We lend small indoor tracked robots to colleges and laboratories that teach machine vision, and we pay for every repair. Each robot looks ahead with two eyes, shows its picture to a person following behind, and drives by itself or by radio. Students must see the electronics working and be able to reach them. Glass doors must be detected too. Control and video need separate radio links.

It must carry our stereo camera (board 146 x 28 mm, lenses 120 mm apart) and run our software on a Raspberry Pi Compute Module 4. It charges from our 12.6 V, 2 A chargers (5.5 x 2.1 mm plug). Floors are dry, with door sills and portable ramps. One slap on a stop must cut both drives. The upper part should be glossy black.

The maker is a small sheet-metal shop that buys in its electronics. It has no paint line, and its deburring drum takes pieces up to 250 mm long.

| Target | Value |
|---|---|
| Volume | 200 a year |
| Cost, parts and labour | US$900 each |
| Tooling, in all | US$6,000 |
| Length x width x height, with leads and aerials | at most 340 x 320 x 380 mm |
| Mass | at most 3.0 kg |
| Extra load at the front | 0.5 kg |
| Speed on the level | at least 0.4 m/s |
| Ramp, driven straight up or down | 12° |
| Standing nose-up without tipping | 25° |
| Door sill | 10 mm |
| Camera height | at least 200 mm |
| Picture width | at least 140 mm |
| Running load and time | 50 W for 30 min |
| Push on the stop | 80 N |
| Drives dead after the stop | within 0.1 s |

# The design

**What the brief asks of the machine**

Positions are in mm; y runs rearward and z up from the floor.

1. **Load cases.** I plan for 2.7 kg, or 3.2 kg with the extra load. Starting up a 12° ramp at 2 m/s² takes 3.2 x (9.81 x sin 12° + 2) = 13 N. Turning on the spot drags the tracks sideways. With the weight on three wheel pairs, on average 61 mm from the middle, and a friction of 0.8, that takes 0.8 x 31.4 N x 0.061 m = 1.5 N m, or 8 N a track at a 192 mm gauge.

**Keeping a tall head upright**

2. **Raised sprocket and idler, three road wheels a side.** A sprocket on the floor would save a wheel, but the overhung motor shaft would then carry the robot's weight and every knock from a sill. So the sprocket stands at z 62, clear of the floor. The idler, at z 58, gives a front run about 50° steep. It starts 9 mm up, so a 10 mm edge meets moving cleats.
3. **Rear road wheels well back, at y 93.** I estimate the centre of gravity 68 mm ahead of them and 110 mm up. Standing at 25° needs 110 x tan 25° = 51 mm.
4. **Display close behind the head.** Over the tail it would be easier to reach. But moving its 0.23 kg back 60 mm shifts the centre of gravity by 5 mm and costs nearly 2° of tilt. It stays forward, offset to the right on two aluminium stays.

**A frame that can be repaired side by side**

5. **Two side plates, four cross plates and a deck.** A single folded tub has fewer screws, but one bent side would scrap it all. Here a side comes off by its screws, once its track and idler are off. The side plates are 2 mm aluminium 5052-H32; the cross plates and deck are 1.5 mm.
6. **136 mm between the sides.** The two gearmotors lie in line. Each is 63 mm long with its encoder, which leaves 10 mm between them.
7. **The bonnet takes the extra load** ahead of the head, where it moves the weight away from the rear wheels.

**Drive and tracks**

8. **Bought gearmotors, 34:1, with encoders.** The sprocket has 17 teeth at a taut pitch of 9.1 mm, so one turn moves the track 155 mm. At a held 178 rpm that is 0.46 m/s.

| Each drive, at 24.8 mm pitch radius | Torque |
|---|---|
| Start on the ramp, 6.5 N | 0.16 N m |
| Turn on the spot, 8 N | 0.20 N m |
| Motor, rated at 1.5 A | 0.29 N m |
| Motor at the driver's 2.75 A limit | 0.57 N m |

9. **The current limit caps the motor's pull on the shaft.** At 0.57 N m the track pulls 23 N, 25.5 mm beyond the motor's boss. That is 0.59 N m, which with the torque makes about 120 MPa in a 4 mm steel shaft, before the track's standing tension, the notch at its flat and fatigue. An outboard bearing would need a bracket outside the track; the overhang stays open until these are worked out.
10. **Sprockets from two laser-cut discs.** They stand 18 mm apart on three brass pillars. Each 2 mm disc runs in a 3 mm window of the track. A turned 6061 coupling joins them to the shaft.
11. **Moulded ABS wheels, 38 mm across.** Ten a robot is 2,000 a year, so the tooling money goes here. The 12 mm tread runs between the track's guide horns with 0.6 mm on each side. Each wheel has a 626 ball bearing.
12. **Axles clamped through metal.** An M6 bolt at 3 N m clamps with about 3 / (0.2 x 0.006) = 2.5 kN through aluminium spacers. Plastic spacers would creep and lose that clamp.
13. **Two slots tension each track.** The idler moves level and the top roller upright. Together they change the path by 15 mm, more than one link, so a worn track can lose a link and stay in use.

**An open head**

14. **Upright acrylic plates, not a moulded case.** A case would need a second, larger mould for 200 pieces a year, and it would hide the boards. Black cast acrylic, 3 mm thick, comes glossy off the laser and needs no paint. The feet, rail and stays are still bare aluminium; unless the buyer agrees to that, they need black anodising. The front and rear plates are 180 x 150 mm, 60 mm apart and open at the sides and top.
15. **Camera at z 224, behind a 156 x 16 mm slot.** The lenses stand 15 mm ahead of the plate. An ultrasonic ranger below them detects glass, which the cameras can miss.
16. **The stop stands on an aluminium rail at the top.** It is a red 30 mm button on a folded ear beside the vision card, and it stays down until it is twisted. With a button that latches push by push, a second slap in a fright would restore the drives' supply. An 80 N push on the cap's front edge, 30 mm from the middle of the bend, gives 2.4 N m, or 120 MPa over the 30 mm ear, which yields at about 190 MPa. A push straight down lands between the front and rear road wheels, so it cannot tip the robot.

**Power, boards and cables**

17. **Battery.** 50 W for half an hour is 25 Wh. A protected 11.1 V, 2.6 Ah lithium pack holds 29 Wh and suits the 12.6 V charger, but the shield's charging diode keeps back about 0.3 V, so it never fills; a MOSFET must replace the diode. It lies low on the belly plate.
18. **Boards.** An Arduino Uno and a motor shield hang under the deck. A carrier card in the head holds the compute module and a second radio. With the motor drivers on the shield, motor current stays out of the head. A relay beside them shorts both motors after a stop.
19. **Cables.** Motor leads stay inside the frame. A six-core flat cable takes 5 V up to the head. The USB cable and stop leads pass through lined deck windows and are tied down. The JST plugs are keyed, but the two motor plugs are alike, and so are the two-way plugs of stop and display. They and their sockets must be marked; the marks aren't in the model yet.

**Making**

- Aluminium sheet: laser-cut, folded where needed, drum-deburred. The side plates are 288 mm long, too long for the drum, so their edges are broken on the mill.
- Head plates and display carrier: laser-cut acrylic. Battery pads: laser-cut foam.
- Wheels: moulded, bearing seat bored, a lip hot-staked over the bearing.
- Couplings and spacers: turned; the couplings are also milled.
- Circuit boards: etched and reflowed. Check the module and relay footprints against data sheets before ordering.
- Bought: tracks, gearmotors, bearings, camera, ranger, display, controller, battery, aerials, pillars and fasteners.

**Assembly and service**

1. Press in the clinch nuts and screw a motor to each side plate.
2. Screw the cross plates to the right side, then close with the left.
3. Fit sprockets and wheels, lay the tracks round, close them with their last pins and tension them.
4. Build the board stack under the deck; fit the deck and plug in the motors.
5. Fit the head feet and the rear of the head with its card and stop; plug in the leads from below and tie the cables to the deck.
6. Fit the display group and plug it in, then fit the front plate with camera and ranger.
7. Plug in camera and ranger, then strap in the battery from beneath and connect it.

The front plate comes off by six screws and two plugs, which opens the head.

**Check against the brief**

| Target | Verdict |
|---|---|
| Volume, 200 a year | Met: one mould, the rest cut, folded, turned, etched or bought |
| Cost, tooling | Not costed: parts, labour and mould must be priced before release; the laser-cut head and single mould serve both |
| Size | Met: about 305 x 276 x 338 mm, with the idlers fully forward, over display lead and whip aerial |
| Mass | Met on estimate, 2.7 kg; weigh the first one |
| Extra load, 0.5 kg | Met: 4.9 N x 136 mm / 4 = 167 N mm, under 8 of the bonnet's 190 MPa at yield |
| Speed | Met: 0.46 m/s at rated torque |
| Ramp, 12° | Torque met; grip missed: a start at 2 m/s² needs a friction of 13 / 30.7 = 0.42, but acetal gives about 0.2 to 0.35, so the cleats need rubber, and then a test |
| Standing at 25° | Met on estimate: atan(68/110) = about 32° |
| Sill, 10 mm | To be tested; the side plates clear the floor by 15 mm |
| Camera height | Met: 224 mm |
| Picture width | Met: 154 mm |
| 50 W for 30 min | Met only by a new, full pack: 29 Wh / 50 W = 35 min. Aged to 80% it gives 28 min, a miss: fit 2.9 Ah; test with an aged pack |
| Push on the stop | To be tested: the ear holds at 120 MPa, the acrylic behind it is unproven |
| Drives dead in 0.1 s | To be tested; I expect 20 ms |
| Glass doors, two radio links | Provided; range to be tested |
| Boards seen and reached | Met in the open head; under the deck the shield shows its face only from beneath, and it covers the Uno's: ask if that will do, or move both into the open |

Weak spots that remain:

- The gearbox bush carries the overhung sprocket and is likely to wear first; if its rated side load is too low, the outboard bearing must come in.
- The tracks may grip to about 0.8 g, while the robot tips backward at 0.62 g. The controller therefore limits acceleration to 2 m/s², and the vision card turns back from slopes over 15°. A dead stop in reverse on the level brings ½ x 2.7 x 0.46² = 0.29 J; tipping takes about 0.5 J. Nose-up on a 12° ramp, with the centre of gravity 129 mm from the rear wheels' line on the floor, it takes only 2.7 x 9.81 x 0.129 x (1 - cos 20°) = 0.2 J. The controller therefore holds reversing on ramps to 0.2 m/s, which brings 0.05 J.
- There is no brake, so with free motors the robot would roll on a ramp after a stop. The relay on the motor shield therefore shorts both motors whenever their supply is cut; at 350 rpm free and 1.18 N m stalled, the loaded robot, whose weight pulls each track with 3.3 N or 0.08 N m, then creeps down 12° at no more than 350 x 0.08 / 1.18 = 24 rpm, or 0.06 m/s. If the buyer can't allow that, the motors need brakes.
- Twisting the stop up restores the drives' supply and lifts the relay's short. The controller therefore waits for a new command before it drives again, and until then shorts the motors through their drivers.
- The stop's rail pulls on its screws in the acrylic with about 80 x 31 / 5 = 500 N, most of it on the two beside the button. The stress there must be calculated; a deeper rail would lower the pull.
- The right antenna stands 49 mm behind the stop and 39 mm higher, so a slap from behind can meet it first. Try this on the first robot; if the antenna catches the hand, it must move.
- The display's supply lead loops out on the left and can snag; it must be shortened and clipped in.

design.py (build123d, millimetres) builds the pieces and their assembly, and ends with product, the parts list, where each made piece names the folder of its shop programs. Part 1 of 3:

FILE: design.py
"""Tracked vision robot: a skid-steered sheet-metal chassis under a head of black acrylic plates. It faces -y; its left side is +x."""
import cmath
import math
from itertools import product as grid

from build123d import *


SIDES = (1, -1)
M2_HOLE, M3_HOLE, M6_HOLE, CLINCH_HOLE, SLOT_W = 2.2, 3.4, 6.4, 4.2, 3.2
SIDE_T, SHEET_T, STAY_T, ACRYLIC_T, PCB_T = 2, 1.5, 3, 3, 1.6  # each inside bend radius is one thickness

# Track and wheels; places in the side view are (y, z)
TRACK_X, TRACK_W, LINK_PITCH = 96, 42, 9
KNUCKLE_R, CLEAT_H, PIN_D, PIN_PLAY, LINK_GAP = 1.9, 2.6, 1.5, 0.2, 0.25
TAUT_PITCH = LINK_PITCH + PIN_PLAY / 2  # each pin lies against the far side of its eye
FIXED_KNUCKLES = [(0, 4.4), (10, 7.2), (-10, 7.2), (19.3, 3.4), (-19.3, 3.4)]  # middle, width
FREE_KNUCKLES = [(4.3, 3.8), (-4.3, 3.8), (15.6, 3.6), (-15.6, 3.6)]
RIB_X, RIB_W, RIB_H, RIB_SLANT = (2.4, 7, 13, 17), 0.9, 1.2, 0.5
TOOTH_X, TOOTH_WINDOW_W = 10, 3
HORN_X, HORN_T, HORN_L, HORN_H = 7.4, 1.6, 4, 5
WHEEL_D, WHEEL_W, WHEEL_WALL, WHEEL_DRAFT = 38, 12, 2, 0.6
WHEEL_RIBS, WHEEL_RIB_T, WHEEL_RIB_H, WHEEL_RIB_ROOT, WHEEL_HUB_T, WHEEL_BORE = 6, 1.1, 5, 0.4, 1.4, 15
STAKE_D, STAKE_BORE, STAKE_H = 20.8, 17.4, 0.6  # a lip, hot-staked over the bearing
BEARING_D, BEARING_ID, BEARING_W, BEARING_CORNER, BEARING_PRESS = 19, 6, 6, 0.3, 0.08  # ball bearing 626
SPACER_D, SPACER_BORE, LONG_SPACER_L, SHORT_SPACER_L, SPACER_BREAK = 11, 6.2, 18, 8, 0.3
SPACER_NOSE_D, SPACER_NOSE_L, EDGE_BREAK = 9.5, 1.5, 0.4  # the nose bears on the inner ring only
ROAD_Y, ROAD_Z = (93, -1, -89), WHEEL_D / 2 + KNUCKLE_R + CLEAT_H  # the rear pair stands well back, to keep the tall head upright on a slope
IDLER, SPROCKET, ROLLER = (-117.4, 58), (120, 62), (17, 81)  # idler and roller stand where they pull a new track taut
AXLES = [*((y, ROAD_Z) for y in ROAD_Y), IDLER, ROLLER]

# Drive
TEETH, ROOT_R, TIP_R, TOOTH_ROOT_W, TOOTH_TIP_W = 17, 22.8, 27.2, 4.4, 1.8
PITCH_R = TAUT_PITCH / 2 / math.sin(math.pi / TEETH)
DISC_WINDOW_R, DISC_WINDOW_FLAT, DISC_WINDOW_CORNER, INDEX_R, INDEX_D = 19, 10, 3, 18.5, 2
DISC_PILLAR_R, DISC_PILLAR_L = 12.5, 2 * TOOTH_X - SIDE_T
MOTOR_D, GEARBOX_L, MOTOR_L, MOTOR_BOLT_R, MOTOR_BOSS_D, MOTOR_BOSS_L = 25, 21, 52, 8.5, 7, 2.5  # 25GA-370 gearmotor
ENCODER_L, ENCODER_OUTLET_R, MOTOR_WAYS = 11, 13.5, 6
SHAFT_D, SHAFT_L, SHAFT_FLAT, SHAFT_FLAT_L, SHAFT_PLAY = 4, 14.5, 1.5, 8, 0.03
COUPLING_D, COUPLING_L, COUPLING_FLAT, COUPLING_HUB_L, COUPLING_PLAY = 12, 34, 5, 13.8, 0.3
COUPLING_NOSE_D, COUPLING_NOSE_L = 10, 3.5  # runs between the heads of the motor's screws
SEAT_L, SEAT_DRILL_D, SEAT_UNREAMED = 11.5, 3.8, 0.2  # the shaft's tip stops on the seat's flat floor, which sets the sprocket in line with the wheels
SET_SCREW_D, SET_SCREW_AT, END_SCREW_D, END_THREAD_L, END_DRILL_D, END_DRILL_L = 4, 7.5, 6, 12, 5, 17

# Frame
INNER_X, DECK_Z, DECK_Y = 68, 124, (-15, 130)
OUTER_X, FLANGE_Z = INNER_X + SIDE_T, DECK_Z - SHEET_T
SIDE_OUTLINE = [(-9, 111, 3), (-36, 91, 5), (-89.5, 90.5, 3), (-113, 62.5, 0), (-121, 53, 0), (-94.8, 19, 0), (-83, 21, 0), (-60, 29, 10),
                (-26, 29, 10), (-7, 23, 0), (5, 23, 0), (24, 29, 10), (57, 29, 10), (86, 21, 3), (96, 14, 8), (161, 50, 4), (154, 83.5, 3),
                (99, 99, 3.5), (99, 107.5, 3.5), (DECK_Y[1], 108.5, 4)]  # y, z, corner radius
SIDE_WINDOWS = [[(-52, 71, 3), (-46, 55, 4), (14, 55, 3), (7, 71, 4)], [(24, 71, 3), (29, 55, 4), (74, 55, 3), (68, 71, 4)],
                [(-19, 96, 1.5), (4, 97, 3), (27, 109, 1.5), (-1, 109.5, 3)]]
IDLER_BOSS_R, ROAD_BOSS_R = 7.5, 7.5
SIDE_BREAK = 0.3  # the side plates' outline and windows are chamfered by this on both faces
IDLER_SLOT_Y, ROLLER_SLOT_Z = (-120, -114.5), (72, 91)  # together they move the track's path by 15, more than one link; 8 of it is left for wear
SPARE_HOLES = [(22, 44), (125, 113.5)]
FLANGE_W, EAR_W, EAR_L = 8, 17, 21
DECK_SCREW_X, DECK_SCREW_Y, FOOT_SCREW_Y = 58, (-5, 116), 31
TAB_H, TAB_SCREW_H = 12, 7  # the screws stand off the bend for their nuts
PLATE_X = INNER_X - 2 * SHEET_T  # a cross plate is flat as far as this
NOSE_AT, NOSE_SLOPE, NOSE_L, NOSE_SCREWS = (-102, 76), 50, 30, (-6.5, 6.5)
NOSE_POINT_X, NOSE_POINT_H, NOSE_BROW_X, NOSE_BROW_H = 46, 7.5, 41, 2
GRILLE_PITCH, GRILLE_L, LAMP_X, LAMP_D = 8, (82, 90, 82), 55, 8.5
BONNET_AT, BONNET_L, BONNET_SCREWS, BONNET_LIP_L, BONNET_LIP_X = (-51, 89), 60, (-10, 17), 8, 60
BONNET_SLOT_Y, BONNET_SLOT_X, LIP_SLOT_Y, LIP_SLOTS = (-15, 19), (7, 59), 33, [(-58, -26), (-20, 20), (26, 58)]
BELLY_AT, BELLY_L, BELLY_SCREWS = (-59, 38), 62, (-25, -6)
BELLY_SLOT_Y, BELLY_SLOT_X, BELLY_HOLE_X, BELLY_HOLE_D = 18, (6, 54), 49, 20
TAIL_AT, TAIL_SLOPE, TAIL_L, TAIL_SCREWS, TAIL_HOLE_X, TAIL_HOLE_D = (157, 67), 102, 29, (-6.5, 6.5), 53, 8
CROSS_PLATES = {"nose": (NOSE_AT, 180 + NOSE_SLOPE, NOSE_SCREWS), "bonnet": (BONNET_AT, 180, BONNET_SCREWS),
                "belly": (BELLY_AT, 0, BELLY_SCREWS), "tail": (TAIL_AT, TAIL_SLOPE, TAIL_SCREWS)}
TIE_X, TIE_Y, TIE_W, TIE_T, TIED_USB_X, TIED_LEADS_X, USB_CABLE_D = (-41, -13), 39, 3.6, 1, -37, -21.3, 4
DECK_SLOTS = [((-46, 10), (46, 10)), ((-46, 59), (46, 59)), *(((x, y), (x, 44)) for x, y in zip(TIE_X, (19, 30))), ((-20, 30), (-20, 44)), ((10, 22), (10, 44)), ((17, 28), (17, 39)),
              ((30, 30), (30, 44)), ((37, 30), (37, 44)), ((-62, 42), (-62, 86)), ((62, 42), (62, 86)), ((-23, 65), (-23, 110)), ((-16, 70), (14, 70)),
              ((-46, 121), (-6, 121)), ((6, 121), (46, 121))]
DECK_WINDOWS, WINDOW_CORNER, DECK_NOTCH_X, DECK_NOTCH = [((2, 100), 34, 20), ((-36.5, 83), 15, 34)], 4, 27, (26, 4)  # cable ways
GROMMET_T, GROMMET_LIP = 0.8, 1.5
SWITCH_AT, SWITCH_HOLE, JACK_AT, JACK_D, JACK_L = (33.5, 106), (19.2, 12.9), (33.5, 87), 8, 13

# Head; places in the front view are (x, z)
HEAD_W, HEAD_H, HEAD_Z, FRONT_Y, HEAD_GAP = 180, 150, 200, -20, 60
FRONT_BACK_Y = FRONT_Y + ACRYLIC_T
REAR_Y = FRONT_BACK_Y + HEAD_GAP
HEAD_PILLARS = list(grid((52, -52), (252, 197)))
FOOT_W, FOOT_H, FOOT_X, FOOT_SCREW = 26, 34, 64, (69, 151)
HEAD_SCREWS = [*HEAD_PILLARS, *((s * FOOT_SCREW[0], FOOT_SCREW[1]) for s in SIDES)]
CAMERA_Z, CAMERA_SLOT, CAMERA_BOARD, CAMERA_PILLAR_L, LENS_X, LENS_L, LENS_D = 224, (156, 16), (146, 28), 10, 60, 28, 14.5
CAMERA_SCREWS = list(grid((69, -69), (11, -11)))
CAMERA_SOCKET_AT = (-27, 1.5)  # mouth of the USB type B socket
WINDOW_Z, WINDOW, FRONT_SPARE_HOLES = 199.5, (20, 15), [(-17, 194.5), (-80, 234.5)]
RANGER_Z, RANGER_BOARD, RANGER_PILLAR_L, CAN_X, CAN_D, CAN_H = 162, (46, 24), 6, 11.5, 16, 12
RANGER_SCREWS = [(-20.5, -9.3), (20.5, 9.3)]
REAR_NOTCH_X, REAR_NOTCH, COAX_HOLE_AT, COAX_HOLE_D = -29, (30, 8), (74, 234), 8
RAIL_X, RAIL_Z, RAIL_H, RAIL_W, RAIL_EAR_W, RAIL_EAR_L, RAIL_SCREW_X, RAIL_SCREW_H = (-83, 90), 269, 14, 11, 28, 30, (-78, -58, 66), 9
RAIL_HOLE_OUT, BUTTON_X, BUTTON_D, WHIP_X, WHIP_D, WHIP_H = 16, -68, 16, 83, 6.4, 69  # the button hangs beside the vision card
ANTENNA_D, ANTENNA_TUBE_H, ANTENNA_TIP_H, STUD_D, STUD_L, STUD_HOLE = 4.2, 37, 26, 6, 9, 6.5
CARRIER_X, CARRIER_Z = (-125, 67), (120, 248)
CARRIER_Y, CARRIER_STEP, CARRIER_NOTCH = 52, (-72, 125), (-44, 26, 132)  # close behind the head, so that its weight stands over the road wheels; cut away over deck and cables
STAY_X, STAY_Y, STAY_W, STAY_FOOT_L, STAY_TOP_Z = 55, CARRIER_Y + ACRYLIC_T, 18, 54, 265
STAY_SCREW_Y, STAY_SCREW_Z, ANTENNA_ASIDE, ANTENNA_Y, ANTENNA_EAR_R = (89, 103), (145, 228), -12, 76, 7
DISPLAY_AT, DISPLAY_SCREWS = (-40, 185.5), list(grid((78.5, -78.5), (54.5, -54.5)))
DISPLAY_BOARD, DISPLAY_EAR, DISPLAY_PANEL, DISPLAY_PICTURE, DISPLAY_PILLAR_L = (165, 102), 8, (165, 100, 5), (154, 86), 12
DISPLAY_HDMI_AT, DISPLAY_POWER_AT = (83, 25), (83, -5)

# Boards, each in its own frame
UNO, UNO_AT, UNO_PILLAR_L, STACK_GAP, HEADER_PITCH = (68.6, 53.3), (21, 67.6), 10, 13, 2.54  # Arduino Uno R3 outline, holes and headers; the shield's clipped leads clear its USB socket by 1
UNO_REAR_HOLES, UNO_FRONT_HOLES, UNO_USB_AT = [(14, 2.5), (15.2, 50.8)], [(66.1, 7.6), (66.1, 35.5)], (-6.3, 38.1)
UNO_HEADERS = [((54.61, 50.8), 8), ((30.23, 50.8), 10), ((36.83, 2.54), 8), ((57.15, 2.54), 6)]  # middle, ways
STACK_HEADERS, SPARE_HEADER, STACK_SPACER_D = [(54.61, 50.8), (32.77, 50.8), (36.83, 2.54)], (57, 20), 4.5
SHIELD_X, SHIELD_T, SHIELD_CORNER, BOARD_HOLE, PIN_HOLE = (-16, 69.5), 2, 2, 3.2, 1  # thick for a screwdriver's push on the terminals
TERMINAL, TERMINAL_AT, TERMINAL_PITCH, TERMINAL_WIRE_H = (10.2, 9.8, 13.8), (63.5, 43, 90), 5.08, 4.5
SHIELD_SOCKETS = {"switch": ("vh", -10, 6, -90), "left motor": ("xh6", -11.5, 21, -90), "right motor": ("xh6", -11.5, 41.5, -90),
                  "button": ("ph2", 13.5, 31.25, -90), "charge": ("xh2", -0.2, 4, 0)}  # upright: kind, middle and turn
DRIVER, DRIVER_X, DRIVER_ROWS, DRIVER_WAYS = (15.2, 17.8), 1.5, (-6.35, 6.35), 7  # Pololu DRV8874 carrier, one beside each motor's socket
DRIVERS = [(DRIVER_X, SHIELD_SOCKETS[name][2]) for name in ("left motor", "right motor")]
RELAY, RELAY_AT, RELAY_PINS, RELAY_HOLE = (29, 12.7, 15.7), (35, 12), list(grid((-12.5, 2.5, 7.5, 12.5), (3.75, -3.75))), 1.3  # shorts both motors when their supply is cut
VH_HOLES = [(-1.98, 0.35, 1.7), (1.98, 0.35, 1.7), (-3.48, 3.75, 1.45)]  # both pins and the peg, from the socket's middle: x, y, diameter
SHIELD_FLAT_SOCKET, FLAT_WAYS, FLAT_PITCH = (SHIELD_X[1] - 1, 23, 90), 6, 1.5
PH_PITCH, XH_PITCH, VH_PITCH, CORE_D = 2, 2.5, 3.96, 1.4  # JST; the cores are AWG 24, and PH contacts take 0.8 to 1.5 across, XH 0.9 to 1.9
CARD, CARD_Z, CARD_CORNER, CARD_PILLAR_L, CARD_SCREWS = (90, 55), 228.5, 3, 20, list(grid((41, -41), (23.5, -23.5)))
CARD_SOCKETS = {"camera": (28, 28.5, 180), "hdmi": (8.5, 28.5, 180), "display power": (-7, 27, 180), "controller": (-46, 3.5, -90),
                "ranger": (-10, -26.5, 0), "supply": (8, -26.5, 0)}  # mouth and turn
CARD_BACK_SOCKETS = ("ranger", "supply")
USB_LEGS, HDMI_LEGS = [(6.57, 10.3, 2.3, 2.3)], [(7.25, 10.5, 2.7, 0.9), (7.25, 4.6, 1.7, 0.9)]  # across, back from the mouth, length, width
SHELL_LEGS = {"camera": USB_LEGS, "controller": USB_LEGS, "hdmi": HDMI_LEGS}
RANGER_WAYS = 5
MODULE, MODULE_AT, MODULE_GAP, MODULE_HOLE, MODULE_SCREWS = (55, 40, 1.2), (-1.5, -7), 1.5, 2.7, list(grid((24, -24), (16.5, -16.5)))  # Raspberry Pi Compute Module 4
MODULE_SOCKET, MODULE_SOCKETS, MODULE_COAX_AT = (22.6, 3.4, 1.4), [(2.5, -16.96), (2.5, 16.96)], (-22, -8)  # Hirose DF40, 100 ways
STANDOFF_D, STANDOFF_HOLE = 5.1, 3.7
SOC, SINK, SINK_FINS, RADIO, RADIO_AT, RADIO_COAX = (15, 2.4), (35, 10), 10, (15, 18, 0.8), (36, 1), [(5, 4), (5, -4)]
BATTERY, STRAP_X, STRAP_W, STRAP_T = (105, 34, 24), 28, 16, 1.2
PAD_L, PAD_T, PAD_SQUEEZE, PAD_NOTCH = 34, 10, 0.5, (4, 8)  # foam between each end of the battery and the frame
BATTERY_PLUG_AT, BATTERY_PLUG_L, LINE_PLUG_AT, LINE_PLUG_L = (-22, 15.5, 77), 32, (131, 30, 209), 10

# Sockets stand on z = 0 with their mouth at y = 0, toward -y: shell (width, depth, height), tongue (width, length, height)
CONNECTORS = {"usb a": ((14.5, 14, 7), (12, 9, 4.5)), "usb b": ((12, 16, 11), (8, 7, 7.2)), "hdmi": ((15, 12.2, 6), (13.9, 8, 4.4)),
              "ph6": ((15.9, 7.6, 5.5), (12.6, 5, 3.4)), "ph5": ((13.9, 7.6, 5.5), (10.6, 5, 3.4)), "ph": ((5.9, 7.6, 4.8), (4.6, 5, 3.4)), "ph2": ((5.9, 6, 4.5), (4.6, 4.6, 3.4)),
              "xh": ((14.9, 11.5, 6.1), (13.2, 6, 4.2)), "xh6": ((17.4, 7, 5.75), (15.7, 5.5, 4.2)), "xh2": ((7.4, 7, 5.75), (5.7, 5.5, 4.2)), "vh": ((9.8, 11, 9.7), (7.9, 8, 6.5))}
# Plugs: grip (width, length, height), and the length of the strain relief
PLUGS = {"usb a": ((16, 27, 8), 5), "usb b": ((11, 22, 10), 6), "hdmi": ((19, 17, 9.6), 16), "ph6": ((13.8, 3, 4.4), 0), "ph5": ((11.8, 3, 4.4), 0), "ph": ((5.8, 3, 4.4), 0),
         "ph2": ((5.8, 3, 4.4), 0), "xh": ((14, 3, 5), 0), "xh6": ((17.3, 3, 5), 0), "xh2": ((7.3, 3, 5), 0), "vh": ((7.9, 4, 8), 0)}
ANGLED_GRIP_L, ANGLED_RELIEF_AT, CONTACT_PRESS, KEY_W = 14, 4, 0.04, 2


# ---- Helpers

def at(origin, axis, along=None):
    """A place whose z is axis and whose x is along."""
    return Plane(origin, x_dir=along, z_dir=axis).location


def outline(corners):
    """A face through corners (x, y, radius)."""
    with BuildSketch() as sketch:
        Polygon(*[c[:2] for c in corners], align=None)
        for x, y, radius in corners:
            if radius:
                fillet(sketch.vertices().sort_by_distance((x, y, 0))[0], radius)
    face = sketch.face()
    return face if face.normal_at().Z > 0 else -face


def holes(places, d):
    with Locations(*places):
        Circle(d / 2, mode=Mode.SUBTRACT)


def slot(a, b, width=SLOT_W):
    """A round-ended slot from end a to end b."""
    run = Vector(b) - Vector(a)
    with Locations((Vector(a) + Vector(b)) / 2):
        SlotOverall(run.length, width, rotation=math.degrees(math.atan2(run.Y, run.X)), mode=Mode.SUBTRACT)


def block(x, y, z, mode=Mode.ADD):
    """A box over the spans x, y and z; a single number is a width about 0."""
    spans = [s if isinstance(s, tuple) else (-s / 2, s / 2) for s in (x, y, z)]
    with Locations(tuple(sum(s) / 2 for s in spans)):
        Box(*(s[1] - s[0] for s in spans), mode=mode)


def rod(d, z0, z1, places=((0, 0),), mode=Mode.ADD):
    with Locations(*[(x, y, (z0 + z1) / 2) for x, y in places]):
        Cylinder(d / 2, z1 - z0, mode=mode)


def turned(profile):
    """A solid of revolution about z through (r, z)."""
    with BuildPart() as part:
        with BuildSketch(Plane.XZ):
            Polygon(*profile, align=None)
        revolve(axis=Axis.Z)
    return part.part


def flange(t, edge, bores=()):
    """A right-angle bend along x and its leg. The leg's outside is y = 0, the plate's outside z = 0; edge lists the leg's free corners (x, z, radius) from low x to high."""
    x0, x1 = edge[0][0], edge[-1][0]
    with BuildPart() as part:
        with BuildSketch(Plane.YZ.offset(x0)):
            with Locations((2 * t, 2 * t)):
                Circle(2 * t)
                Circle(t, mode=Mode.SUBTRACT)
            Rectangle(2 * t, 2 * t, align=(Align.MIN, Align.MIN), mode=Mode.INTERSECT)
        extrude(amount=x1 - x0)
        with BuildSketch(Plane.XZ):
            add(outline([(x0, 2 * t, 0), *edge, (x1, 2 * t, 0)]))
            for x, z, d in bores:
                holes([(x, z)], d)
        extrude(amount=-t)
    return part.part


def straight(width, height, corner=2):
    return [(-width / 2, height, corner), (width / 2, height, corner)]


def cross_plate(face, length, screws):
    """A plate between the side plates, with a tab for two clinch nuts bent up at each end."""
    with BuildPart() as part:
        extrude(face, SHEET_T, dir=(0, 0, 1))
        for side in SIDES:
            with Locations(Location((side * INNER_X, 0, 0), (0, 0, side * 90))):
                add(flange(SHEET_T, straight(length, TAB_H), [(side * y, TAB_SCREW_H, CLINCH_HOLE) for y in screws]))
    return part.part


def cross_place(name):
    (y, z), turn, _ = CROSS_PLATES[name]
    return Location((0, y, z), (turn, 0, 0))


def tab_screws(name):
    return [(cross_place(name) * Pos(0, y, TAB_SCREW_H)).position for y in CROSS_PLATES[name][2]]


def grille():
    for row, length in zip((-1, 0, 1), GRILLE_L):
        slot((-length / 2, row * GRILLE_PITCH), (length / 2, row * GRILLE_PITCH))


# ---- Frame

def make_right_side_plate():
    front, rear = DECK_Y
    bend_z = FLANGE_Z - 2 * SIDE_T
    with BuildPart() as part:
        with BuildSketch():
            add(outline([(front, bend_z, 0), *SIDE_OUTLINE, (rear, bend_z, 0)]))
            with Locations((sum(IDLER_SLOT_Y) / 2, IDLER[1])):
                SlotCenterToCenter(IDLER_SLOT_Y[1] - IDLER_SLOT_Y[0], 2 * IDLER_BOSS_R)
            with Locations(*[(y, ROAD_Z) for y in ROAD_Y[1:]]):
                Circle(ROAD_BOSS_R)
            for window in SIDE_WINDOWS:
                add(outline(window), mode=Mode.SUBTRACT)
            holes([(y, ROAD_Z) for y in ROAD_Y], M6_HOLE)
            slot((IDLER_SLOT_Y[0] - M6_HOLE / 2, IDLER[1]), (IDLER_SLOT_Y[1] + M6_HOLE / 2, IDLER[1]), M6_HOLE)  # both slots set the track's tension
            slot((ROLLER[0], ROLLER_SLOT_Z[0] - M6_HOLE / 2), (ROLLER[0], ROLLER_SLOT_Z[1] + M6_HOLE / 2), M6_HOLE)
            holes([(p.Y, p.Z) for name in CROSS_PLATES for p in tab_screws(name)] + SPARE_HOLES, M3_HOLE)
            with Locations(SPROCKET):
                Circle(MOTOR_BOSS_D / 2 + 0.1, mode=Mode.SUBTRACT)
                with PolarLocations(MOTOR_BOLT_R, 4):
                    Circle(M3_HOLE / 2, mode=Mode.SUBTRACT)
        extrude(amount=SIDE_T)
        edge = [(-rear, EAR_W, 2), (EAR_L - rear, EAR_W, 2), (EAR_L - rear, FLANGE_W, 1), (-front - EAR_L, FLANGE_W, 1), (-front - EAR_L, EAR_W, 2), (-front, EAR_W, 2)]
        with Locations(Location((0, FLANGE_Z, 0), (0, 0, 180))):
            add(flange(SIDE_T, edge, [(-y, OUTER_X - DECK_SCREW_X, CLINCH_HOLE) for y in DECK_SCREW_Y]))
    return part.part


def make_left_side_plate():
    with BuildPart() as part:
        add(mirror(make_right_side_plate(), Plane.YZ, mode=Mode.PRIVATE))
    return part.part


def make_nose_plate():
    half = NOSE_L / 2
    side = [(NOSE_BROW_X - NOSE_BROW_H, -half - NOSE_BROW_H, 1), (NOSE_BROW_X, -half, 1), (PLATE_X, -half, 0), (PLATE_X, half, 0), (NOSE_POINT_X, half, 3)]
    with BuildSketch() as face:
        add(outline([*side, (0, half + NOSE_POINT_H, 3), *[(-x, y, r) for x, y, r in side[::-1]]]))
        grille()
        holes([(s * LAMP_X, 0) for s in SIDES], LAMP_D)
    return cross_plate(face.sketch, NOSE_L, NOSE_SCREWS)


def make_bonnet():
    half = BONNET_L / 2
    side = [(PLATE_X, -half, 0), (PLATE_X, half, 0), (PLATE_X - 1, half + BONNET_LIP_L / 2, 2), (BONNET_LIP_X, half + BONNET_LIP_L, 2)]
    with BuildSketch() as face:
        add(outline([*side, *[(-x, y, r) for x, y, r in side[::-1]]]))
        for s, y in grid(SIDES, BONNET_SLOT_Y):
            slot(*[(s * x, y) for x in BONNET_SLOT_X])
        for ends in LIP_SLOTS:
            slot(*[(x, LIP_SLOT_Y) for x in ends])
    return cross_plate(face.sketch, BONNET_L, BONNET_SCREWS)


def make_belly_plate():
    with BuildSketch() as face:
        Rectangle(2 * PLATE_X, BELLY_L)
        for s, row in grid(SIDES, SIDES):
            slot(*[(s * x, row * BELLY_SLOT_Y) for x in BELLY_SLOT_X])
        holes([(s * BELLY_HOLE_X, 0) for s in SIDES], BELLY_HOLE_D)
    return cross_plate(face.sketch, BELLY_L, BELLY_SCREWS)


def make_tail_plate():
    with BuildSketch() as face:
        Rectangle(2 * PLATE_X, TAIL_L)
        grille()
        holes([(s * TAIL_HOLE_X, 0) for s in SIDES], TAIL_HOLE_D)
    return cross_plate(face.sketch, TAIL_L, TAIL_SCREWS)


def deck_nuts():
    """The clinch nuts under the deck: one for each head foot, two for each display stay."""
    return [(s * DECK_SCREW_X, FOOT_SCREW_Y) for s in SIDES] + [(s * STAY_X, y) for s, y in grid(SIDES, STAY_SCREW_Y)]


def make_top_deck():
    with BuildPart() as part:
        with BuildSketch():
            with Locations((0, sum(DECK_Y) / 2)):
                RectangleRounded(2 * OUTER_X, DECK_Y[1] - DECK_Y[0], 3)
            for a, b in DECK_SLOTS:
                slot(a, b)
            for centre, w, l in DECK_WINDOWS:
                with Locations(centre):
                    RectangleRounded(w, l, WINDOW_CORNER, mode=Mode.SUBTRACT)
            with Locations((DECK_NOTCH_X, DECK_Y[0])):
                RectangleRounded(DECK_NOTCH[0], 2 * DECK_NOTCH[1], 2, mode=Mode.SUBTRACT)
            with Locations(SWITCH_AT):
                Rectangle(*SWITCH_HOLE, mode=Mode.SUBTRACT)
            holes([JACK_AT], JACK_D + 0.2)
            holes([(s * DECK_SCREW_X, y) for s, y in grid(SIDES, DECK_SCREW_Y)], M3_HOLE)
            holes(deck_nuts(), CLINCH_HOLE)
            holes([(UNO_AT[0] - y, UNO_AT[1] - x) for x, y in UNO_REAR_HOLES + UNO_FRONT_HOLES], M3_HOLE)
        extrude(amount=SHEET_T)
    return part.part


# ---- Running gear

def track_pins():
    """Each pin of the taut track as y + iz: from behind the rear road wheel over sprocket, roller and idler, then back along the floor."""
    wrap_r = math.hypot(WHEEL_D / 2 + KNUCKLE_R, TAUT_PITCH / 2)
    wheels = [(complex(*SPROCKET), PITCH_R), *((complex(*c), wrap_r) for c in AXLES)]
    first, steps, line = math.asin(TAUT_PITCH / 2 / wrap_r), 1440, []
    for k in range(steps + 1):
        out = cmath.rect(1, first + (math.tau - 2 * first) * k / steps - math.pi / 2)
        centre, radius = max(wheels, key=lambda w: (w[0] / out).real + w[1])
        line.append(centre + radius * out)
    pins = [line[0]]
    for a, b in zip(line, line[1:]):
        while abs(b - pins[-1]) >= TAUT_PITCH and abs(line[-1] - pins[-1]) > 1.5 * TAUT_PITCH:
            way = (b - a) / abs(b - a)
            last = (pins[-1] - a) / way
            pins.append(a + way * (last.real + math.sqrt(TAUT_PITCH ** 2 - last.imag ** 2)))
    return pins + [line[-1] + k * TAUT_PITCH for k in range(round((ROAD_Y[0] - ROAD_Y[-1]) / TAUT_PITCH) + 1)]


def track_link():
    """One moulded link with its steel pin, which is tight at y = 0; the next link's pin turns in the eyes at y = LINK_PITCH. The wheels run on +z."""
    near, far = KNUCKLE_R + LINK_GAP, LINK_PITCH - KNUCKLE_R - LINK_GAP
    with BuildPart() as link:
        block(TRACK_W, (near, far), (0, KNUCKLE_R))
        with BuildSketch():
            for side, (k, x) in grid(SIDES, enumerate(RIB_X)):
                lean = RIB_SLANT * (-1) ** k
                add(outline([(side * (x + dx + way * lean), y, 0) for dx, way, y in ((-RIB_W / 2, 1, near), (RIB_W / 2, 1, near), (RIB_W / 2, -1, far), (-RIB_W / 2, -1, far))]))
        extrude(amount=-RIB_H)
        for y, way, knuckles in ((0, 1, FIXED_KNUCKLES), (LINK_PITCH, -1, FREE_KNUCKLES)):
            for x, width in knuckles:
                with BuildSketch(Plane.YZ.offset(x - width / 2)):
                    with Locations((y, 0)):
                        Circle(KNUCKLE_R)
                    with Locations((y, 1 - CLEAT_H)):
                        Circle(1)
                    with Locations((y + way * near / 2, KNUCKLE_R / 2)):
                        Rectangle(near, KNUCKLE_R)
                    if y:
                        holes([(y, 0)], PIN_D + PIN_PLAY)
                extrude(amount=width)
        for side in SIDES:
            with BuildSketch(Plane.YZ.offset(side * TOOTH_X - TOOTH_WINDOW_W / 2)):  # the tooth's window, in which the knuckle is round
                Rectangle(LINK_PITCH, 2 * CLEAT_H, align=(Align.MIN, Align.CENTER))
                Circle(KNUCKLE_R, mode=Mode.SUBTRACT)
                holes([(0, 1 - CLEAT_H)], 2)
            extrude(amount=TOOTH_WINDOW_W, mode=Mode.SUBTRACT)
            with BuildSketch(Plane.YZ.offset(side * HORN_X - HORN_T / 2)):
                mid, top = LINK_PITCH / 2, KNUCKLE_R + HORN_H
                add(outline([(mid - HORN_L / 2, KNUCKLE_R, 0), (mid + HORN_L / 2, KNUCKLE_R, 0), (mid + HORN_L / 2 - 0.4, top, 1.2), (mid - HORN_L / 2 + 0.4, top, 1.2)]))
            extrude(amount=HORN_T)
        Cylinder(PIN_D / 2, TRACK_W + 0.6, rotation=(0, 90, 0))
    return link.solid()


def make_track():
    pins, link = track_pins(), track_link()
    return Compound([Location((0, a.real, a.imag), (math.degrees(cmath.phase(b - a)), 0, 0)) * link for a, b in zip(pins, pins[1:] + pins[:1])])


def wheel_with(mouth):
    """mouth: the corners (r, z) round the bearing seat's mouth, from outside in."""
    rim, seat, bore, floor = WHEEL_D / 2, (BEARING_D - BEARING_PRESS) / 2, WHEEL_BORE / 2, WHEEL_W - BEARING_W
    web, hub, lean = WHEEL_W - WHEEL_WALL, BEARING_D / 2 + WHEEL_HUB_T, math.tan(math.radians(WHEEL_DRAFT))
    with BuildPart() as part:
        with BuildSketch(Plane.XZ):
            add(outline([(rim, 0, 0), (rim - lean * WHEEL_W, WHEEL_W, 0.8), *((r, z, 0) for r, z in mouth), (seat, floor, 0), (bore, floor, 0),
                         (bore, floor - WHEEL_HUB_T, 0), (hub, floor - WHEEL_HUB_T, 0.8), (hub + lean * BEARING_W, web, 0.6), (rim - WHEEL_WALL - lean * web, web, 0.6), (rim - WHEEL_WALL, 0, 0)]))
        revolve(axis=Axis.Z)
        for k in range(WHEEL_RIBS):
            with BuildSketch(Plane.YZ.rotated((0, 0, k * 360 / WHEEL_RIBS)).offset(hub - 1)):
                with Locations((0, web - WHEEL_RIB_H + 1)):
                    Trapezoid(WHEEL_RIB_T, WHEEL_RIB_H, 90 - WHEEL_DRAFT, rotation=180, align=(Align.CENTER, Align.MAX))
            extrude(amount=rim - hub)
        flanks = [f for f in part.faces().filter_by(GeomType.PLANE) if 0 < abs(f.normal_at().Z) < 2 * lean]
        fillet([e for f in flanks for e in f.edges().sort_by(Axis.Z)[1:]], WHEEL_RIB_ROOT)
    return part.part


def make_wheel():
    outer, inner, top = STAKE_D / 2, STAKE_BORE / 2, WHEEL_W + STAKE_H
    return wheel_with([(outer, WHEEL_W), (outer, top), (inner, top), (inner, WHEEL_W), ((BEARING_D - BEARING_PRESS) / 2, WHEEL_W)])


def make_long_spacer():
    r, b, c, l = SPACER_D / 2, SPACER_BORE / 2, SPACER_BREAK, LONG_SPACER_L
    return turned([(b + c, 0), (r - c, 0), (r, c), (r, l - c), (r - c, l), (b + c, l), (b, l - c), (b, c)])


def make_short_spacer():
    r, n, b, c, l = SPACER_D / 2, SPACER_NOSE_D / 2, SPACER_BORE / 2, SPACER_BREAK, SHORT_SPACER_L
    return turned([(b + c, 0), (r - c, 0), (r, c), (r, l - SPACER_NOSE_L), (n, l), (b + c, l), (b, l - c), (b, c)])


def sprocket_disc(driven):
    window, bore = disc_window(), disc_bore(driven)
    with BuildPart() as part:
        with BuildSketch():
            Circle(ROOT_R)
            with PolarLocations(0, TEETH):
                Polygon((ROOT_R - 0.3, -TOOTH_ROOT_W / 2), (TIP_R, -TOOTH_TIP_W / 2), (TIP_R, TOOTH_TIP_W / 2), (ROOT_R - 0.3, TOOTH_ROOT_W / 2), align=None)
            with PolarLocations(0, 3):
                add(window, mode=Mode.SUBTRACT)
            with PolarLocations(DISC_PILLAR_R, 3):
                Circle(M3_HOLE / 2, mode=Mode.SUBTRACT)
            holes([(INDEX_R, 0)], INDEX_D)  # lines up the teeth of the two discs
            add(bore, mode=Mode.SUBTRACT)
        extrude(amount=SIDE_T)
    return part.part


def disc_window():
    with BuildSketch() as window:
        Circle(DISC_WINDOW_R)
        split(bisect_by=Plane.YZ.offset(-DISC_WINDOW_FLAT), keep=Keep.BOTTOM)
        fillet(window.vertices().filter_by_position(Axis.X, -DISC_WINDOW_FLAT - 0.1, 0), DISC_WINDOW_CORNER)
    return window.sketch


def disc_bore(driven):
    with BuildSketch() as bore:
        Circle((COUPLING_D + COUPLING_PLAY if driven else M6_HOLE) / 2)
        if driven:
            split(bisect_by=Plane.YZ.offset(COUPLING_FLAT + COUPLING_PLAY / 2), keep=Keep.BOTTOM)
    return bore.sketch


def make_inner_disc():
    return sprocket_disc(True)


def make_outer_disc():
    return sprocket_disc(False)


def make_coupling():
    r, c, l, bore = COUPLING_D / 2, EDGE_BREAK, COUPLING_L, SHAFT_D / 2
    drill, thread, nose, pilot = END_DRILL_D / 2, END_SCREW_D / 2, COUPLING_NOSE_D / 2, SEAT_DRILL_D / 2
    point, reamed = drill / math.tan(math.radians(59)), SEAT_L - SEAT_UNREAMED
    with BuildPart() as part:
        add(turned([(bore + c, 0), (nose - c, 0), (nose, c), (nose, COUPLING_NOSE_L - r + nose), (r, COUPLING_NOSE_L), (r, l - c), (r - c, l),
                    (thread + c, l), (thread, l - c), (thread, l - END_THREAD_L), (drill, l - END_THREAD_L), (drill, l - END_DRILL_L), (0, l - END_DRILL_L - point),
                    (0, SEAT_L), (pilot, SEAT_L), (pilot, reamed), (bore, reamed), (bore, c)]))
        block((COUPLING_FLAT, r), COUPLING_D, (COUPLING_HUB_L, l), Mode.SUBTRACT)  # drives the inner disc
        with BuildSketch(Plane.YZ):
            with Locations((0, SET_SCREW_AT)):
                Circle(SET_SCREW_D / 2 - 0.01)
        extrude(amount=r, mode=Mode.SUBTRACT)
    return part.part


def make_gearmotor():
    with BuildPart() as part:
        rod(MOTOR_D - 0.2, -GEARBOX_L, 0)
        rod(MOTOR_D - 0.6, -MOTOR_L, -GEARBOX_L)
        chamfer(part.edges().filter_by(GeomType.CIRCLE).group_by(Axis.Z)[0], 0.8)
        rod(MOTOR_BOSS_D, 0, MOTOR_BOSS_L)
        rod(3, -5, 0, [(s * MOTOR_BOLT_R, 0) for s in SIDES], Mode.SUBTRACT)
        rod(SHAFT_D + 0.02, -8, MOTOR_BOSS_L, mode=Mode.SUBTRACT)
        rod(8.2, -8, -4.8, mode=Mode.SUBTRACT)
    return part.part


def make_motor_encoder():
    """The cap on the motor's back, over its magnet and Hall board. The six leads leave toward -x."""
    with BuildPart() as part:
        rod(MOTOR_D - 0.6, -MOTOR_L - ENCODER_L, -MOTOR_L)
        fillet(part.edges().sort_by(Axis.Z)[0], 0.8)
        block((-ENCODER_OUTLET_R, 0), 3, (0.8 - MOTOR_L - ENCODER_L, -MOTOR_L - 0.8))
    return part.part


def make_gearmotor_shaft():
    with BuildPart() as part:
        rod(SHAFT_D - SHAFT_PLAY, -5, SHAFT_L)
        chamfer(part.edges().sort_by(Axis.Z)[-1], 0.3)
        rod(8, -7.8, -5)
        block((SHAFT_FLAT, SHAFT_D), SHAFT_D, (SHAFT_L - SHAFT_FLAT_L, SHAFT_L), Mode.SUBTRACT)
    return part.part


# ---- Head

def make_front_plate():
    with BuildPart() as part:
        with BuildSketch():
            with Locations((0, HEAD_Z)):
                Rectangle(HEAD_W, HEAD_H)
            for z, size in ((CAMERA_Z, CAMERA_SLOT), (WINDOW_Z, WINDOW)):
                with Locations((0, z)):
                    RectangleRounded(*size, 0.8, mode=Mode.SUBTRACT)
            holes([(s * CAN_X, RANGER_Z) for s in SIDES], CAN_D + 0.6)
            holes(HEAD_SCREWS, M3_HOLE)
            holes([(x, CAMERA_Z + z) for x, z in CAMERA_SCREWS] + [(x, RANGER_Z + z) for x, z in RANGER_SCREWS] + FRONT_SPARE_HOLES, M2_HOLE)
        extrude(amount=ACRYLIC_T)
    return part.part


def make_rear_plate():
    with BuildPart() as part:
        with BuildSketch():
            with Locations((0, HEAD_Z)):
                Rectangle(HEAD_W, HEAD_H)
            with Locations((REAR_NOTCH_X, HEAD_Z - HEAD_H / 2)):
                RectangleRounded(REAR_NOTCH[0], 2 * REAR_NOTCH[1], WINDOW_CORNER, mode=Mode.SUBTRACT)
            holes([COAX_HOLE_AT], COAX_HOLE_D)
            holes(HEAD_SCREWS + [(x, CARD_Z + z) for x, z in CARD_SCREWS] + [(x, RAIL_Z - RAIL_SCREW_H) for x in RAIL_SCREW_X], M3_HOLE)
        extrude(amount=ACRYLIC_T)
    return part.part


def make_display_carrier():
    (x0, x1), (z0, z1), (step_x, step_z), (notch_x0, notch_x1, notch_z) = CARRIER_X, CARRIER_Z, CARRIER_STEP, CARRIER_NOTCH
    with BuildPart() as part:
        with BuildSketch():
            add(outline([(x0, z0, 1), (step_x, z0, 1), (step_x, step_z, 1), (notch_x0, step_z, 1), (notch_x0, notch_z, WINDOW_CORNER), (notch_x1, notch_z, WINDOW_CORNER),
                         (notch_x1, step_z, 1), (x1, step_z, 1), (x1, z1, 1), (x0, z1, 1)]))
            holes([(DISPLAY_AT[0] + x, DISPLAY_AT[1] + z) for x, z in DISPLAY_SCREWS] + [(s * STAY_X, z) for s, z in grid(SIDES, STAY_SCREW_Z)], M3_HOLE)
        extrude(amount=ACRYLIC_T)
    return part.part


def make_head_foot():
    with BuildPart() as part:
        with BuildSketch():
            Rectangle(FOOT_W, HEAD_GAP - 4 * SIDE_T)
            holes([(DECK_SCREW_X - FOOT_X, y - FRONT_BACK_Y - HEAD_GAP / 2) for y in (DECK_SCREW_Y[0], FOOT_SCREW_Y)], M3_HOLE)
        extrude(amount=SIDE_T)
        for end in SIDES:
            with Locations(Location((0, -end * HEAD_GAP / 2, 0), (0, 0, 90 - 90 * end))):
                add(flange(SIDE_T, straight(FOOT_W, FOOT_H), [(end * (FOOT_SCREW[0] - FOOT_X), FOOT_SCREW[1] - DECK_Z, CLINCH_HOLE)]))
    return part.part


def make_top_rail():
    x0, x1 = RAIL_X
    edge = [(-x1, RAIL_EAR_W, 2), (RAIL_EAR_L - x1, RAIL_EAR_W, 2), (RAIL_EAR_L - x1, RAIL_W, 1), (-x0 - RAIL_EAR_L, RAIL_W, 1), (-x0 - RAIL_EAR_L, RAIL_EAR_W, 2), (-x0, RAIL_EAR_W, 2)]
    with BuildPart() as part:
        with BuildSketch():
            add(outline([(x0, -2 * SIDE_T, 0), (x0, -RAIL_H, 2), (x1, -RAIL_H, 2), (x1, -2 * SIDE_T, 0)]))
            holes([(x, -RAIL_SCREW_H) for x in RAIL_SCREW_X], CLINCH_HOLE)
        extrude(amount=SIDE_T)
        with Locations(Rot(0, 0, 180)):
            add(flange(SIDE_T, edge, [(-BUTTON_X, RAIL_HOLE_OUT, BUTTON_D + 0.2), (-WHIP_X, RAIL_HOLE_OUT, STUD_HOLE)]))
    return part.part


def make_display_stay():
    """Its foot and its arm for the antenna point to the rear, under and over the display."""
    half, reach, r = STAY_W / 2, ANTENNA_Y - STAY_Y, ANTENNA_EAR_R
    arm = [(-half, 3 * STAY_T, 3), (ANTENNA_ASIDE - r, reach - r, 3), (ANTENNA_ASIDE - r, reach + r, 4), (ANTENNA_ASIDE + r, reach + r, 4), (half, reach - r, 4)]
    with BuildPart() as part:
        with BuildSketch():
            with Locations((0, (DECK_Z + STAY_TOP_Z) / 2)):
                Rectangle(STAY_W, STAY_TOP_Z - DECK_Z - 4 * STAY_T)
            holes([(0, z) for z in STAY_SCREW_Z], CLINCH_HOLE)
        extrude(amount=STAY_T)
        with Locations((0, DECK_Z, 0)):
            add(flange(STAY_T, straight(STAY_W, STAY_FOOT_L), [(0, y - STAY_Y, M3_HOLE) for y in STAY_SCREW_Y]))
        with Locations(Location((0, STAY_TOP_Z, 0), (0, 0, 180))):
            add(flange(STAY_T, arm, [(ANTENNA_ASIDE, reach, STUD_HOLE)]))
    return part.part


# ---- Boards that are made

def header_pins(centre, turn=0, ways=8):
    return [(centre[0] + p.real, centre[1] + p.imag) for p in (cmath.rect((k - (ways - 1) / 2) * HEADER_PITCH, math.radians(turn)) for k in range(ways))]


def driver_pins():
    return [p for x in DRIVER_ROWS for p in header_pins((x, 0), 90, DRIVER_WAYS)]


def make_motor_shield():
    with BuildPart() as part:
        with BuildSketch():
            with Locations((sum(SHIELD_X) / 2, UNO[1] / 2)):
                RectangleRounded(SHIELD_X[1] - SHIELD_X[0], UNO[1], SHIELD_CORNER)
            holes(UNO_REAR_HOLES, BOARD_HOLE)
            holes([p for centre in STACK_HEADERS for p in header_pins(centre)] + header_pins(SPARE_HEADER, 90), PIN_HOLE)
            with Locations(*DRIVERS):
                holes(driver_pins(), PIN_HOLE)
            with Locations(RELAY_AT):
                holes(RELAY_PINS, RELAY_HOLE)
            _, x, y, turn = SHIELD_SOCKETS["switch"]
            with Locations(Location((x, y, 0), (0, 0, turn))):
                for *place, d in VH_HOLES:
                    holes([tuple(place)], d)
        extrude(amount=SHIELD_T)
    return part.part


def make_vision_card():
    with BuildPart() as part:
        with BuildSketch():
            RectangleRounded(*CARD, CARD_CORNER)
            holes(CARD_SCREWS, BOARD_HOLE)
            with Locations(MODULE_AT):
                holes(MODULE_SCREWS, STANDOFF_HOLE)
            for name, legs in SHELL_LEGS.items():
                x, y, turn = CARD_SOCKETS[name]
                for side, (across, back, length, width) in grid(SIDES, legs):
                    with Locations(Location((x, y, 0), (0, 0, turn)) * Pos(side * across, back)):
                        if length > width:
                            SlotOverall(length, width, rotation=90, mode=Mode.SUBTRACT)
                        else:
                            Circle(width / 2, mode=Mode.SUBTRACT)
        extrude(amount=PCB_T)
    return part.part


# ---- Bought units

def make_camera_board():
    with BuildPart() as part:
        with BuildSketch():
            RectangleRounded(*CAMERA_BOARD, 1.5)
            holes(CAMERA_SCREWS, M2_HOLE)
        extrude(amount=PCB_T)
    return part.part


def make_camera_chips():
    with BuildPart() as part:
        with BuildSketch(Plane.XY.offset(PCB_T)):
            for centre, size in (((3, 0), 4), ((31, 0), 5), ((17, -9), 4)):
                with Locations(centre):
                    Rectangle(size, size)
        extrude(amount=1)
    return part.part


def make_camera_passives():
    with BuildPart() as part:
        with BuildSketch(Plane.XY.offset(PCB_T)):
            for centre, columns, rows in (((17, 1), 6, 5), ((42, 1), 3, 5), ((-5, 1), 2, 5), ((31, 6), 3, 1)):
                with Locations(centre), GridLocations(3.2, 2.8, columns, rows):
                    Rectangle(1.6, 0.8)
        extrude(amount=0.6)
    return part.part


def make_lens():
    """An M12 x 0.5 lens in its holder."""
    with BuildPart() as part:
        block(16, 15, (0, 6))
        with BuildSketch():
            SlotOverall(22, 4.5)
        extrude(amount=2.5)
        r = LENS_D / 2
        add(turned([(0, 6), (7, 6), (7, 14), (6, 14), (6, LENS_L - 6), (r, LENS_L - 6), (r, LENS_L - 0.5), (r - 0.5, LENS_L), (r - 1.2, LENS_L), (4, LENS_L - 1.5), (4, LENS_L - 3), (0, LENS_L - 3)]))
    return part.part


def make_lens_glass():
    with BuildPart() as part:
        with BuildSketch(Plane.XZ):
            with BuildLine():
                Polyline((0, 2.4), (0, 0), (4, 0), (4, 1.2))
                RadiusArc((4, 1.2), (0, 2.4), -7.3)
            make_face()
        revolve(axis=Axis.Z)
    return part.part


def make_ranger_board():
    with BuildPart() as part:
        with BuildSketch():
            RectangleRounded(*RANGER_BOARD, 1)
            holes(RANGER_SCREWS, M2_HOLE)
        extrude(amount=PCB_T)
        for x in (-13, 13):
            block((x - 4, x + 4), 4, (-1.5, 0))
    return part.part


def make_ranger_can():
    r = CAN_D / 2
    return turned([(0, 0), (r, 0), (r, CAN_H - 0.4), (r - 0.4, CAN_H), (r - 1.5, CAN_H), (r - 1.5, CAN_H - 2), (0, CAN_H - 2)])


def make_ranger_mesh():
    r = CAN_D / 2 - 1.5
    return turned([(0, 0), (r, 0), (r, 1), (3, 1), (0, 1.6)])


def make_controller_board():
    with BuildPart() as part:
        with BuildSketch():
            add(outline([(0, 0, 0), (66, 0, 0), (66, 2.5, 0), (UNO[0], 5, 0), (UNO[0], 38, 0), (66, 40.5, 0), (66, 52, 0), (64.5, UNO[1], 0), (0, UNO[1], 0)]))
            holes(UNO_REAR_HOLES + UNO_FRONT_HOLES, BOARD_HOLE)
        extrude(amount=PCB_T)
    return part.part


def make_controller_parts():
    """Header sockets, processor, supply jack and programming header."""
    with BuildPart() as part:
        for (x, y), ways in UNO_HEADERS:
            block((x - ways * HEADER_PITCH / 2, x + ways * HEADER_PITCH / 2), (y - 1.25, y + 1.25), (0, 8.5))
            with Locations(*[(*p, 5) for p in header_pins((x, y), ways=ways)]):
                Box(0.8, 0.8, 7, mode=Mode.SUBTRACT)
        block((29, 64), (12, 21), (0, 7))
        block((-2, 10.5), (3.5, 12.5), (0, 10.5))
        block((62.4, 67.4), (24.2, 31.8), (0, 2.5))
        with Locations((64.9, 28, 5.5)), GridLocations(HEADER_PITCH, HEADER_PITCH, 2, 3):
            Box(0.64, 0.64, 6)
    return part.part


def make_pin_header():
    with BuildPart() as part:
        block(8 * HEADER_PITCH, 2.5, (0, 2.5))
        with Locations(*[(*p, 3) for p in header_pins((0, 0))]):
            Box(0.64, 0.64, 12)
    return part.part


def make_motor_driver():
    """A small board with the driver chip, on two rows of pins."""
    with BuildPart() as part:
        for x in DRIVER_ROWS:
            block((x - 1.25, x + 1.25), DRIVER_WAYS * HEADER_PITCH, (0, 2.5))
        block(*DRIVER, (2.5, 2.5 + PCB_T))
        block(4.4, 5, (2.5 + PCB_T, 3.6 + PCB_T))
        with Locations(*[(*p, 1) for p in driver_pins()]):
            Box(0.64, 0.64, 8)
    return part.part


def make_relay():
    w, l, h = RELAY
    with BuildPart() as part:
        block(w, l, (0, h))
        rod(1, -3.5, 0.5, RELAY_PINS)
    return part.part


def make_terminal():
    w, l, h = TERMINAL
    with BuildPart() as part:
        with BuildSketch(Plane.YZ.offset(-w / 2)):
            Polygon((-l / 2, 0), (l / 2, 0), (l / 2, h - 3), (l / 2 - 2, h), (2 - l / 2, h), (-l / 2, h - 4), align=None)
        extrude(amount=w)
        for x in (TERMINAL_PITCH / 2, -TERMINAL_PITCH / 2):
            block((x - 1.5, x + 1.5), (-l / 2, 0), (TERMINAL_WIRE_H - 1.6, TERMINAL_WIRE_H + 1.6), Mode.SUBTRACT)
            rod(3.4, h - 2, h, [(x, 0)], Mode.SUBTRACT)
    return part.part


def socket(kind):
    (w, l, h), (tw, tl, th) = CONNECTORS[kind]
    with BuildPart() as part:
        block(w, (0, l), (0, h))
        block(tw, (0, tl), ((h - th) / 2, (h + th) / 2), Mode.SUBTRACT)
        if not PLUGS[kind][1]:
            block(KEY_W + 0.4, (0, tl), (h / 2, h), Mode.SUBTRACT)  # for the plug's key
    return part.part

def plug(kind, angled=False):
    """In the frame of its socket. An angled plug leads its cable out toward -x."""
    (_, _, h), (tw, tl, th) = CONNECTORS[kind]
    (gw, gl, gh), relief = PLUGS[kind]
    gl = ANGLED_GRIP_L if angled else gl
    with BuildPart() as part:
        block(gw, (-gl, 0), ((h - gh) / 2, (h + gh) / 2))
        if relief:
            fillet(part.edges().filter_by(Axis.Y), 1.5)
            with Locations(at((-gw / 2, ANGLED_RELIEF_AT - gl, h / 2), (-1, 0, 0)) if angled else at((0, -gl, h / 2), (0, -1, 0))):
                Cone(min(gh / 2 - 0.3, 3.4 if angled else 4.5), 2.8, relief, align=(Align.CENTER, Align.CENTER, Align.MIN))
        block(tw + CONTACT_PRESS, (0, tl - 0.5), ((h - th - CONTACT_PRESS) / 2, (h + th + CONTACT_PRESS) / 2))
        if not relief:
            block(KEY_W, (0, tl - 0.5), (h / 2, h))
    return part.part


def cable_exit(kind, x=0):
    (_, gl, _), relief = PLUGS[kind]
    return Pos(x, -gl - relief, CONNECTORS[kind][0][2] / 2)


def make_processor():
    """A compute module: processor, memory, flash, supply chip and shielded radio on top, two board-to-board plugs beneath."""
    (w, l, t), (socket_l, socket_w, _) = MODULE, MODULE_SOCKET
    with BuildPart() as part:
        with BuildSketch():
            RectangleRounded(w, l, 3)
            holes(MODULE_SCREWS, MODULE_HOLE)
        extrude(amount=t)
        block(SOC[0], SOC[0], (t, t + SOC[1]))
        for x, y, height in (((9.5, 19.5), 14.5, 1), ((-19, -9), (-2, 10), 1.6), ((-7, 6), (-19, -8.5), 1), ((-4, 2), (10, 16), 1)):
            block(x, y, (t, t + height))
        rod(2, t, t + 1.2, [MODULE_COAX_AT])
        with Locations(*[(x, y, -0.5) for x, y in MODULE_SOCKETS]):
            Box(socket_l - 1.6, socket_w - 1.6, 1)
    return part.part


def make_radio_module():
    """A small board with a screening can and two U.FL sockets."""
    w, l, t = RADIO
    with BuildPart() as part:
        block(w, l, (0, t))
        block((1.5 - w / 2, 2.5), l - 2, (t, t + 1.4))
        rod(2, t, t + 1.2, RADIO_COAX)
    return part.part


def make_module_socket():
    l, w, h = MODULE_SOCKET
    with BuildPart() as part:
        block(l, w, (0, h))
        block(l - 1.6, w - 1.6, (MODULE_GAP - 1.1, h), Mode.SUBTRACT)
    return part.part


def make_module_standoff():
    """Tapped M2.5, and soldered into the card."""
    spigot = STANDOFF_HOLE / 2 - 0.1
    return turned([(1.25, -1.4), (spigot, -1.4), (spigot, 0), (STANDOFF_D / 2, 0), (STANDOFF_D / 2, MODULE_GAP), (1.25, MODULE_GAP)])


def make_heat_sink():
    w, h = SINK
    with BuildPart() as part:
        block(w, w, (0, 2))
        with Locations((0, 0, h / 2)), GridLocations((w - 1) / (SINK_FINS - 1), 0, SINK_FINS, 1):
            Box(1, w, h)
    return part.part


def make_display_board():
    with BuildPart() as part:
        with BuildSketch():
            Rectangle(*DISPLAY_BOARD)
            with Locations(*[(s * DISPLAY_SCREWS[0][0], 0) for s in SIDES]):
                SlotCenterToCenter(2 * DISPLAY_SCREWS[0][1], DISPLAY_EAR, rotation=90)
            holes(DISPLAY_SCREWS, BOARD_HOLE)
        extrude(amount=PCB_T)
        block(40, 30, (PCB_T, PCB_T + 2))
    return part.part


def make_display_panel():
    w, h, t = DISPLAY_PANEL
    with BuildPart() as part:
        block(w, h, (-t, 0))
        block(*DISPLAY_PICTURE, (-t, 0.4 - t), Mode.SUBTRACT)
    return part.part


def aerial(d, height):
    with BuildPart() as part:
        with BuildSketch():
            RegularPolygon(4.5, 6, major_radius=False)
        extrude(amount=4)
        rod(STUD_D, -STUD_L, 0)
        rod(d, 4, height)
        chamfer(part.edges().sort_by(Axis.Z)[-1], 0.3)
    return part.part


def make_antenna_tip():
    r = ANTENNA_D / 2 + 0.2
    return turned([(0, 0), (r, 0), (r, ANTENNA_TIP_H - 0.5), (r - 0.5, ANTENNA_TIP_H), (0, ANTENNA_TIP_H)])


def make_button():
    with BuildPart() as part:
        rod(BUTTON_D, -24, 0)
        rod(BUTTON_D + 3, 0, 3)
        for x in (-2.5, 2.5):
            block((x - 0.3, x + 0.3), 2.8, (-29, -24))
    return part.part


def make_button_cap():
    with BuildPart() as part:
        rod(12, 3, 9)
        rod(30, 9, 20)
        fillet(part.edges().sort_by(Axis.Z)[-1], 4)
    return part.part


def make_button_nut():
    return turned([(BUTTON_D / 2, 0), (9.5, 0), (9.5, 2.5), (BUTTON_D / 2, 2.5)])


def make_main_switch():
    with BuildPart() as part:
        block(19, 12.7, (-11, 0))
        block(21, 15, (0, 2))
        with BuildSketch(Plane.XZ.offset(-5)):
            Polygon((-8.3, 2), (8.3, 2), (8.3, 5), (0, 3.1), (-8.3, 3), align=None)
        extrude(amount=10)
        for x in (-3.5, 3.5):
            block((x - 0.4, x + 0.4), 4.8, (-17, -11))
    return part.part


def make_charge_socket():
    """For a 5.5 x 2.1 barrel plug."""
    with BuildPart() as part:
        rod(JACK_D + 2, 0, 2)
        rod(JACK_D, -8, 0)
        rod(6.5, -JACK_L, -8)
        rod(5.6, -7.5, 2, mode=Mode.SUBTRACT)
        rod(2, -7.5, 0.5)
    return part.part


def make_battery():
    w, l, h = BATTERY
    with BuildPart() as part:
        block(w, l, (0, h))
        fillet(part.edges().filter_by(Axis.X), 2)
    return part.part


def make_battery_pad():
    """From the battery's end at x = 0 to the belly plate's tab, notched round the nut there."""
    w = INNER_X - SHEET_T - BATTERY[0] / 2
    with BuildPart() as part:
        with BuildSketch():
            add(outline([(-PAD_SQUEEZE, -PAD_L / 2, 2), (w, -PAD_L / 2, 1), (w, PAD_L / 2, 1), (-PAD_SQUEEZE, PAD_L / 2, 2)]))
            with Locations(*[(w, s * BELLY_SCREWS[1]) for s in SIDES]):
                RectangleRounded(2 * PAD_NOTCH[0], PAD_NOTCH[1], 1, mode=Mode.SUBTRACT)
        extrude(amount=PAD_T)
    return part.part


def make_battery_strap():
    _, l, h = BATTERY
    with BuildPart() as part:
        with BuildSketch(Plane.YZ):
            with Locations((0, (h - SHEET_T) / 2)):
                RectangleRounded(l + 2 * STRAP_T, h + SHEET_T + 2 * STRAP_T, STRAP_T + 0.5)
                RectangleRounded(l, h + SHEET_T, 0.5, mode=Mode.SUBTRACT)
        extrude(amount=STRAP_W / 2, both=True)
    return part.part


def line_plug(w, t, l):
    """A mated, keyed two-way plug and socket that hangs in a lead along z."""
    with BuildPart() as part:
        block(w, t, l)
        fillet(part.edges().filter_by(Axis.Z), 1)
        block(w / 3, (-t / 2 - 1.5, -t / 2), l / 2)
    return part.part
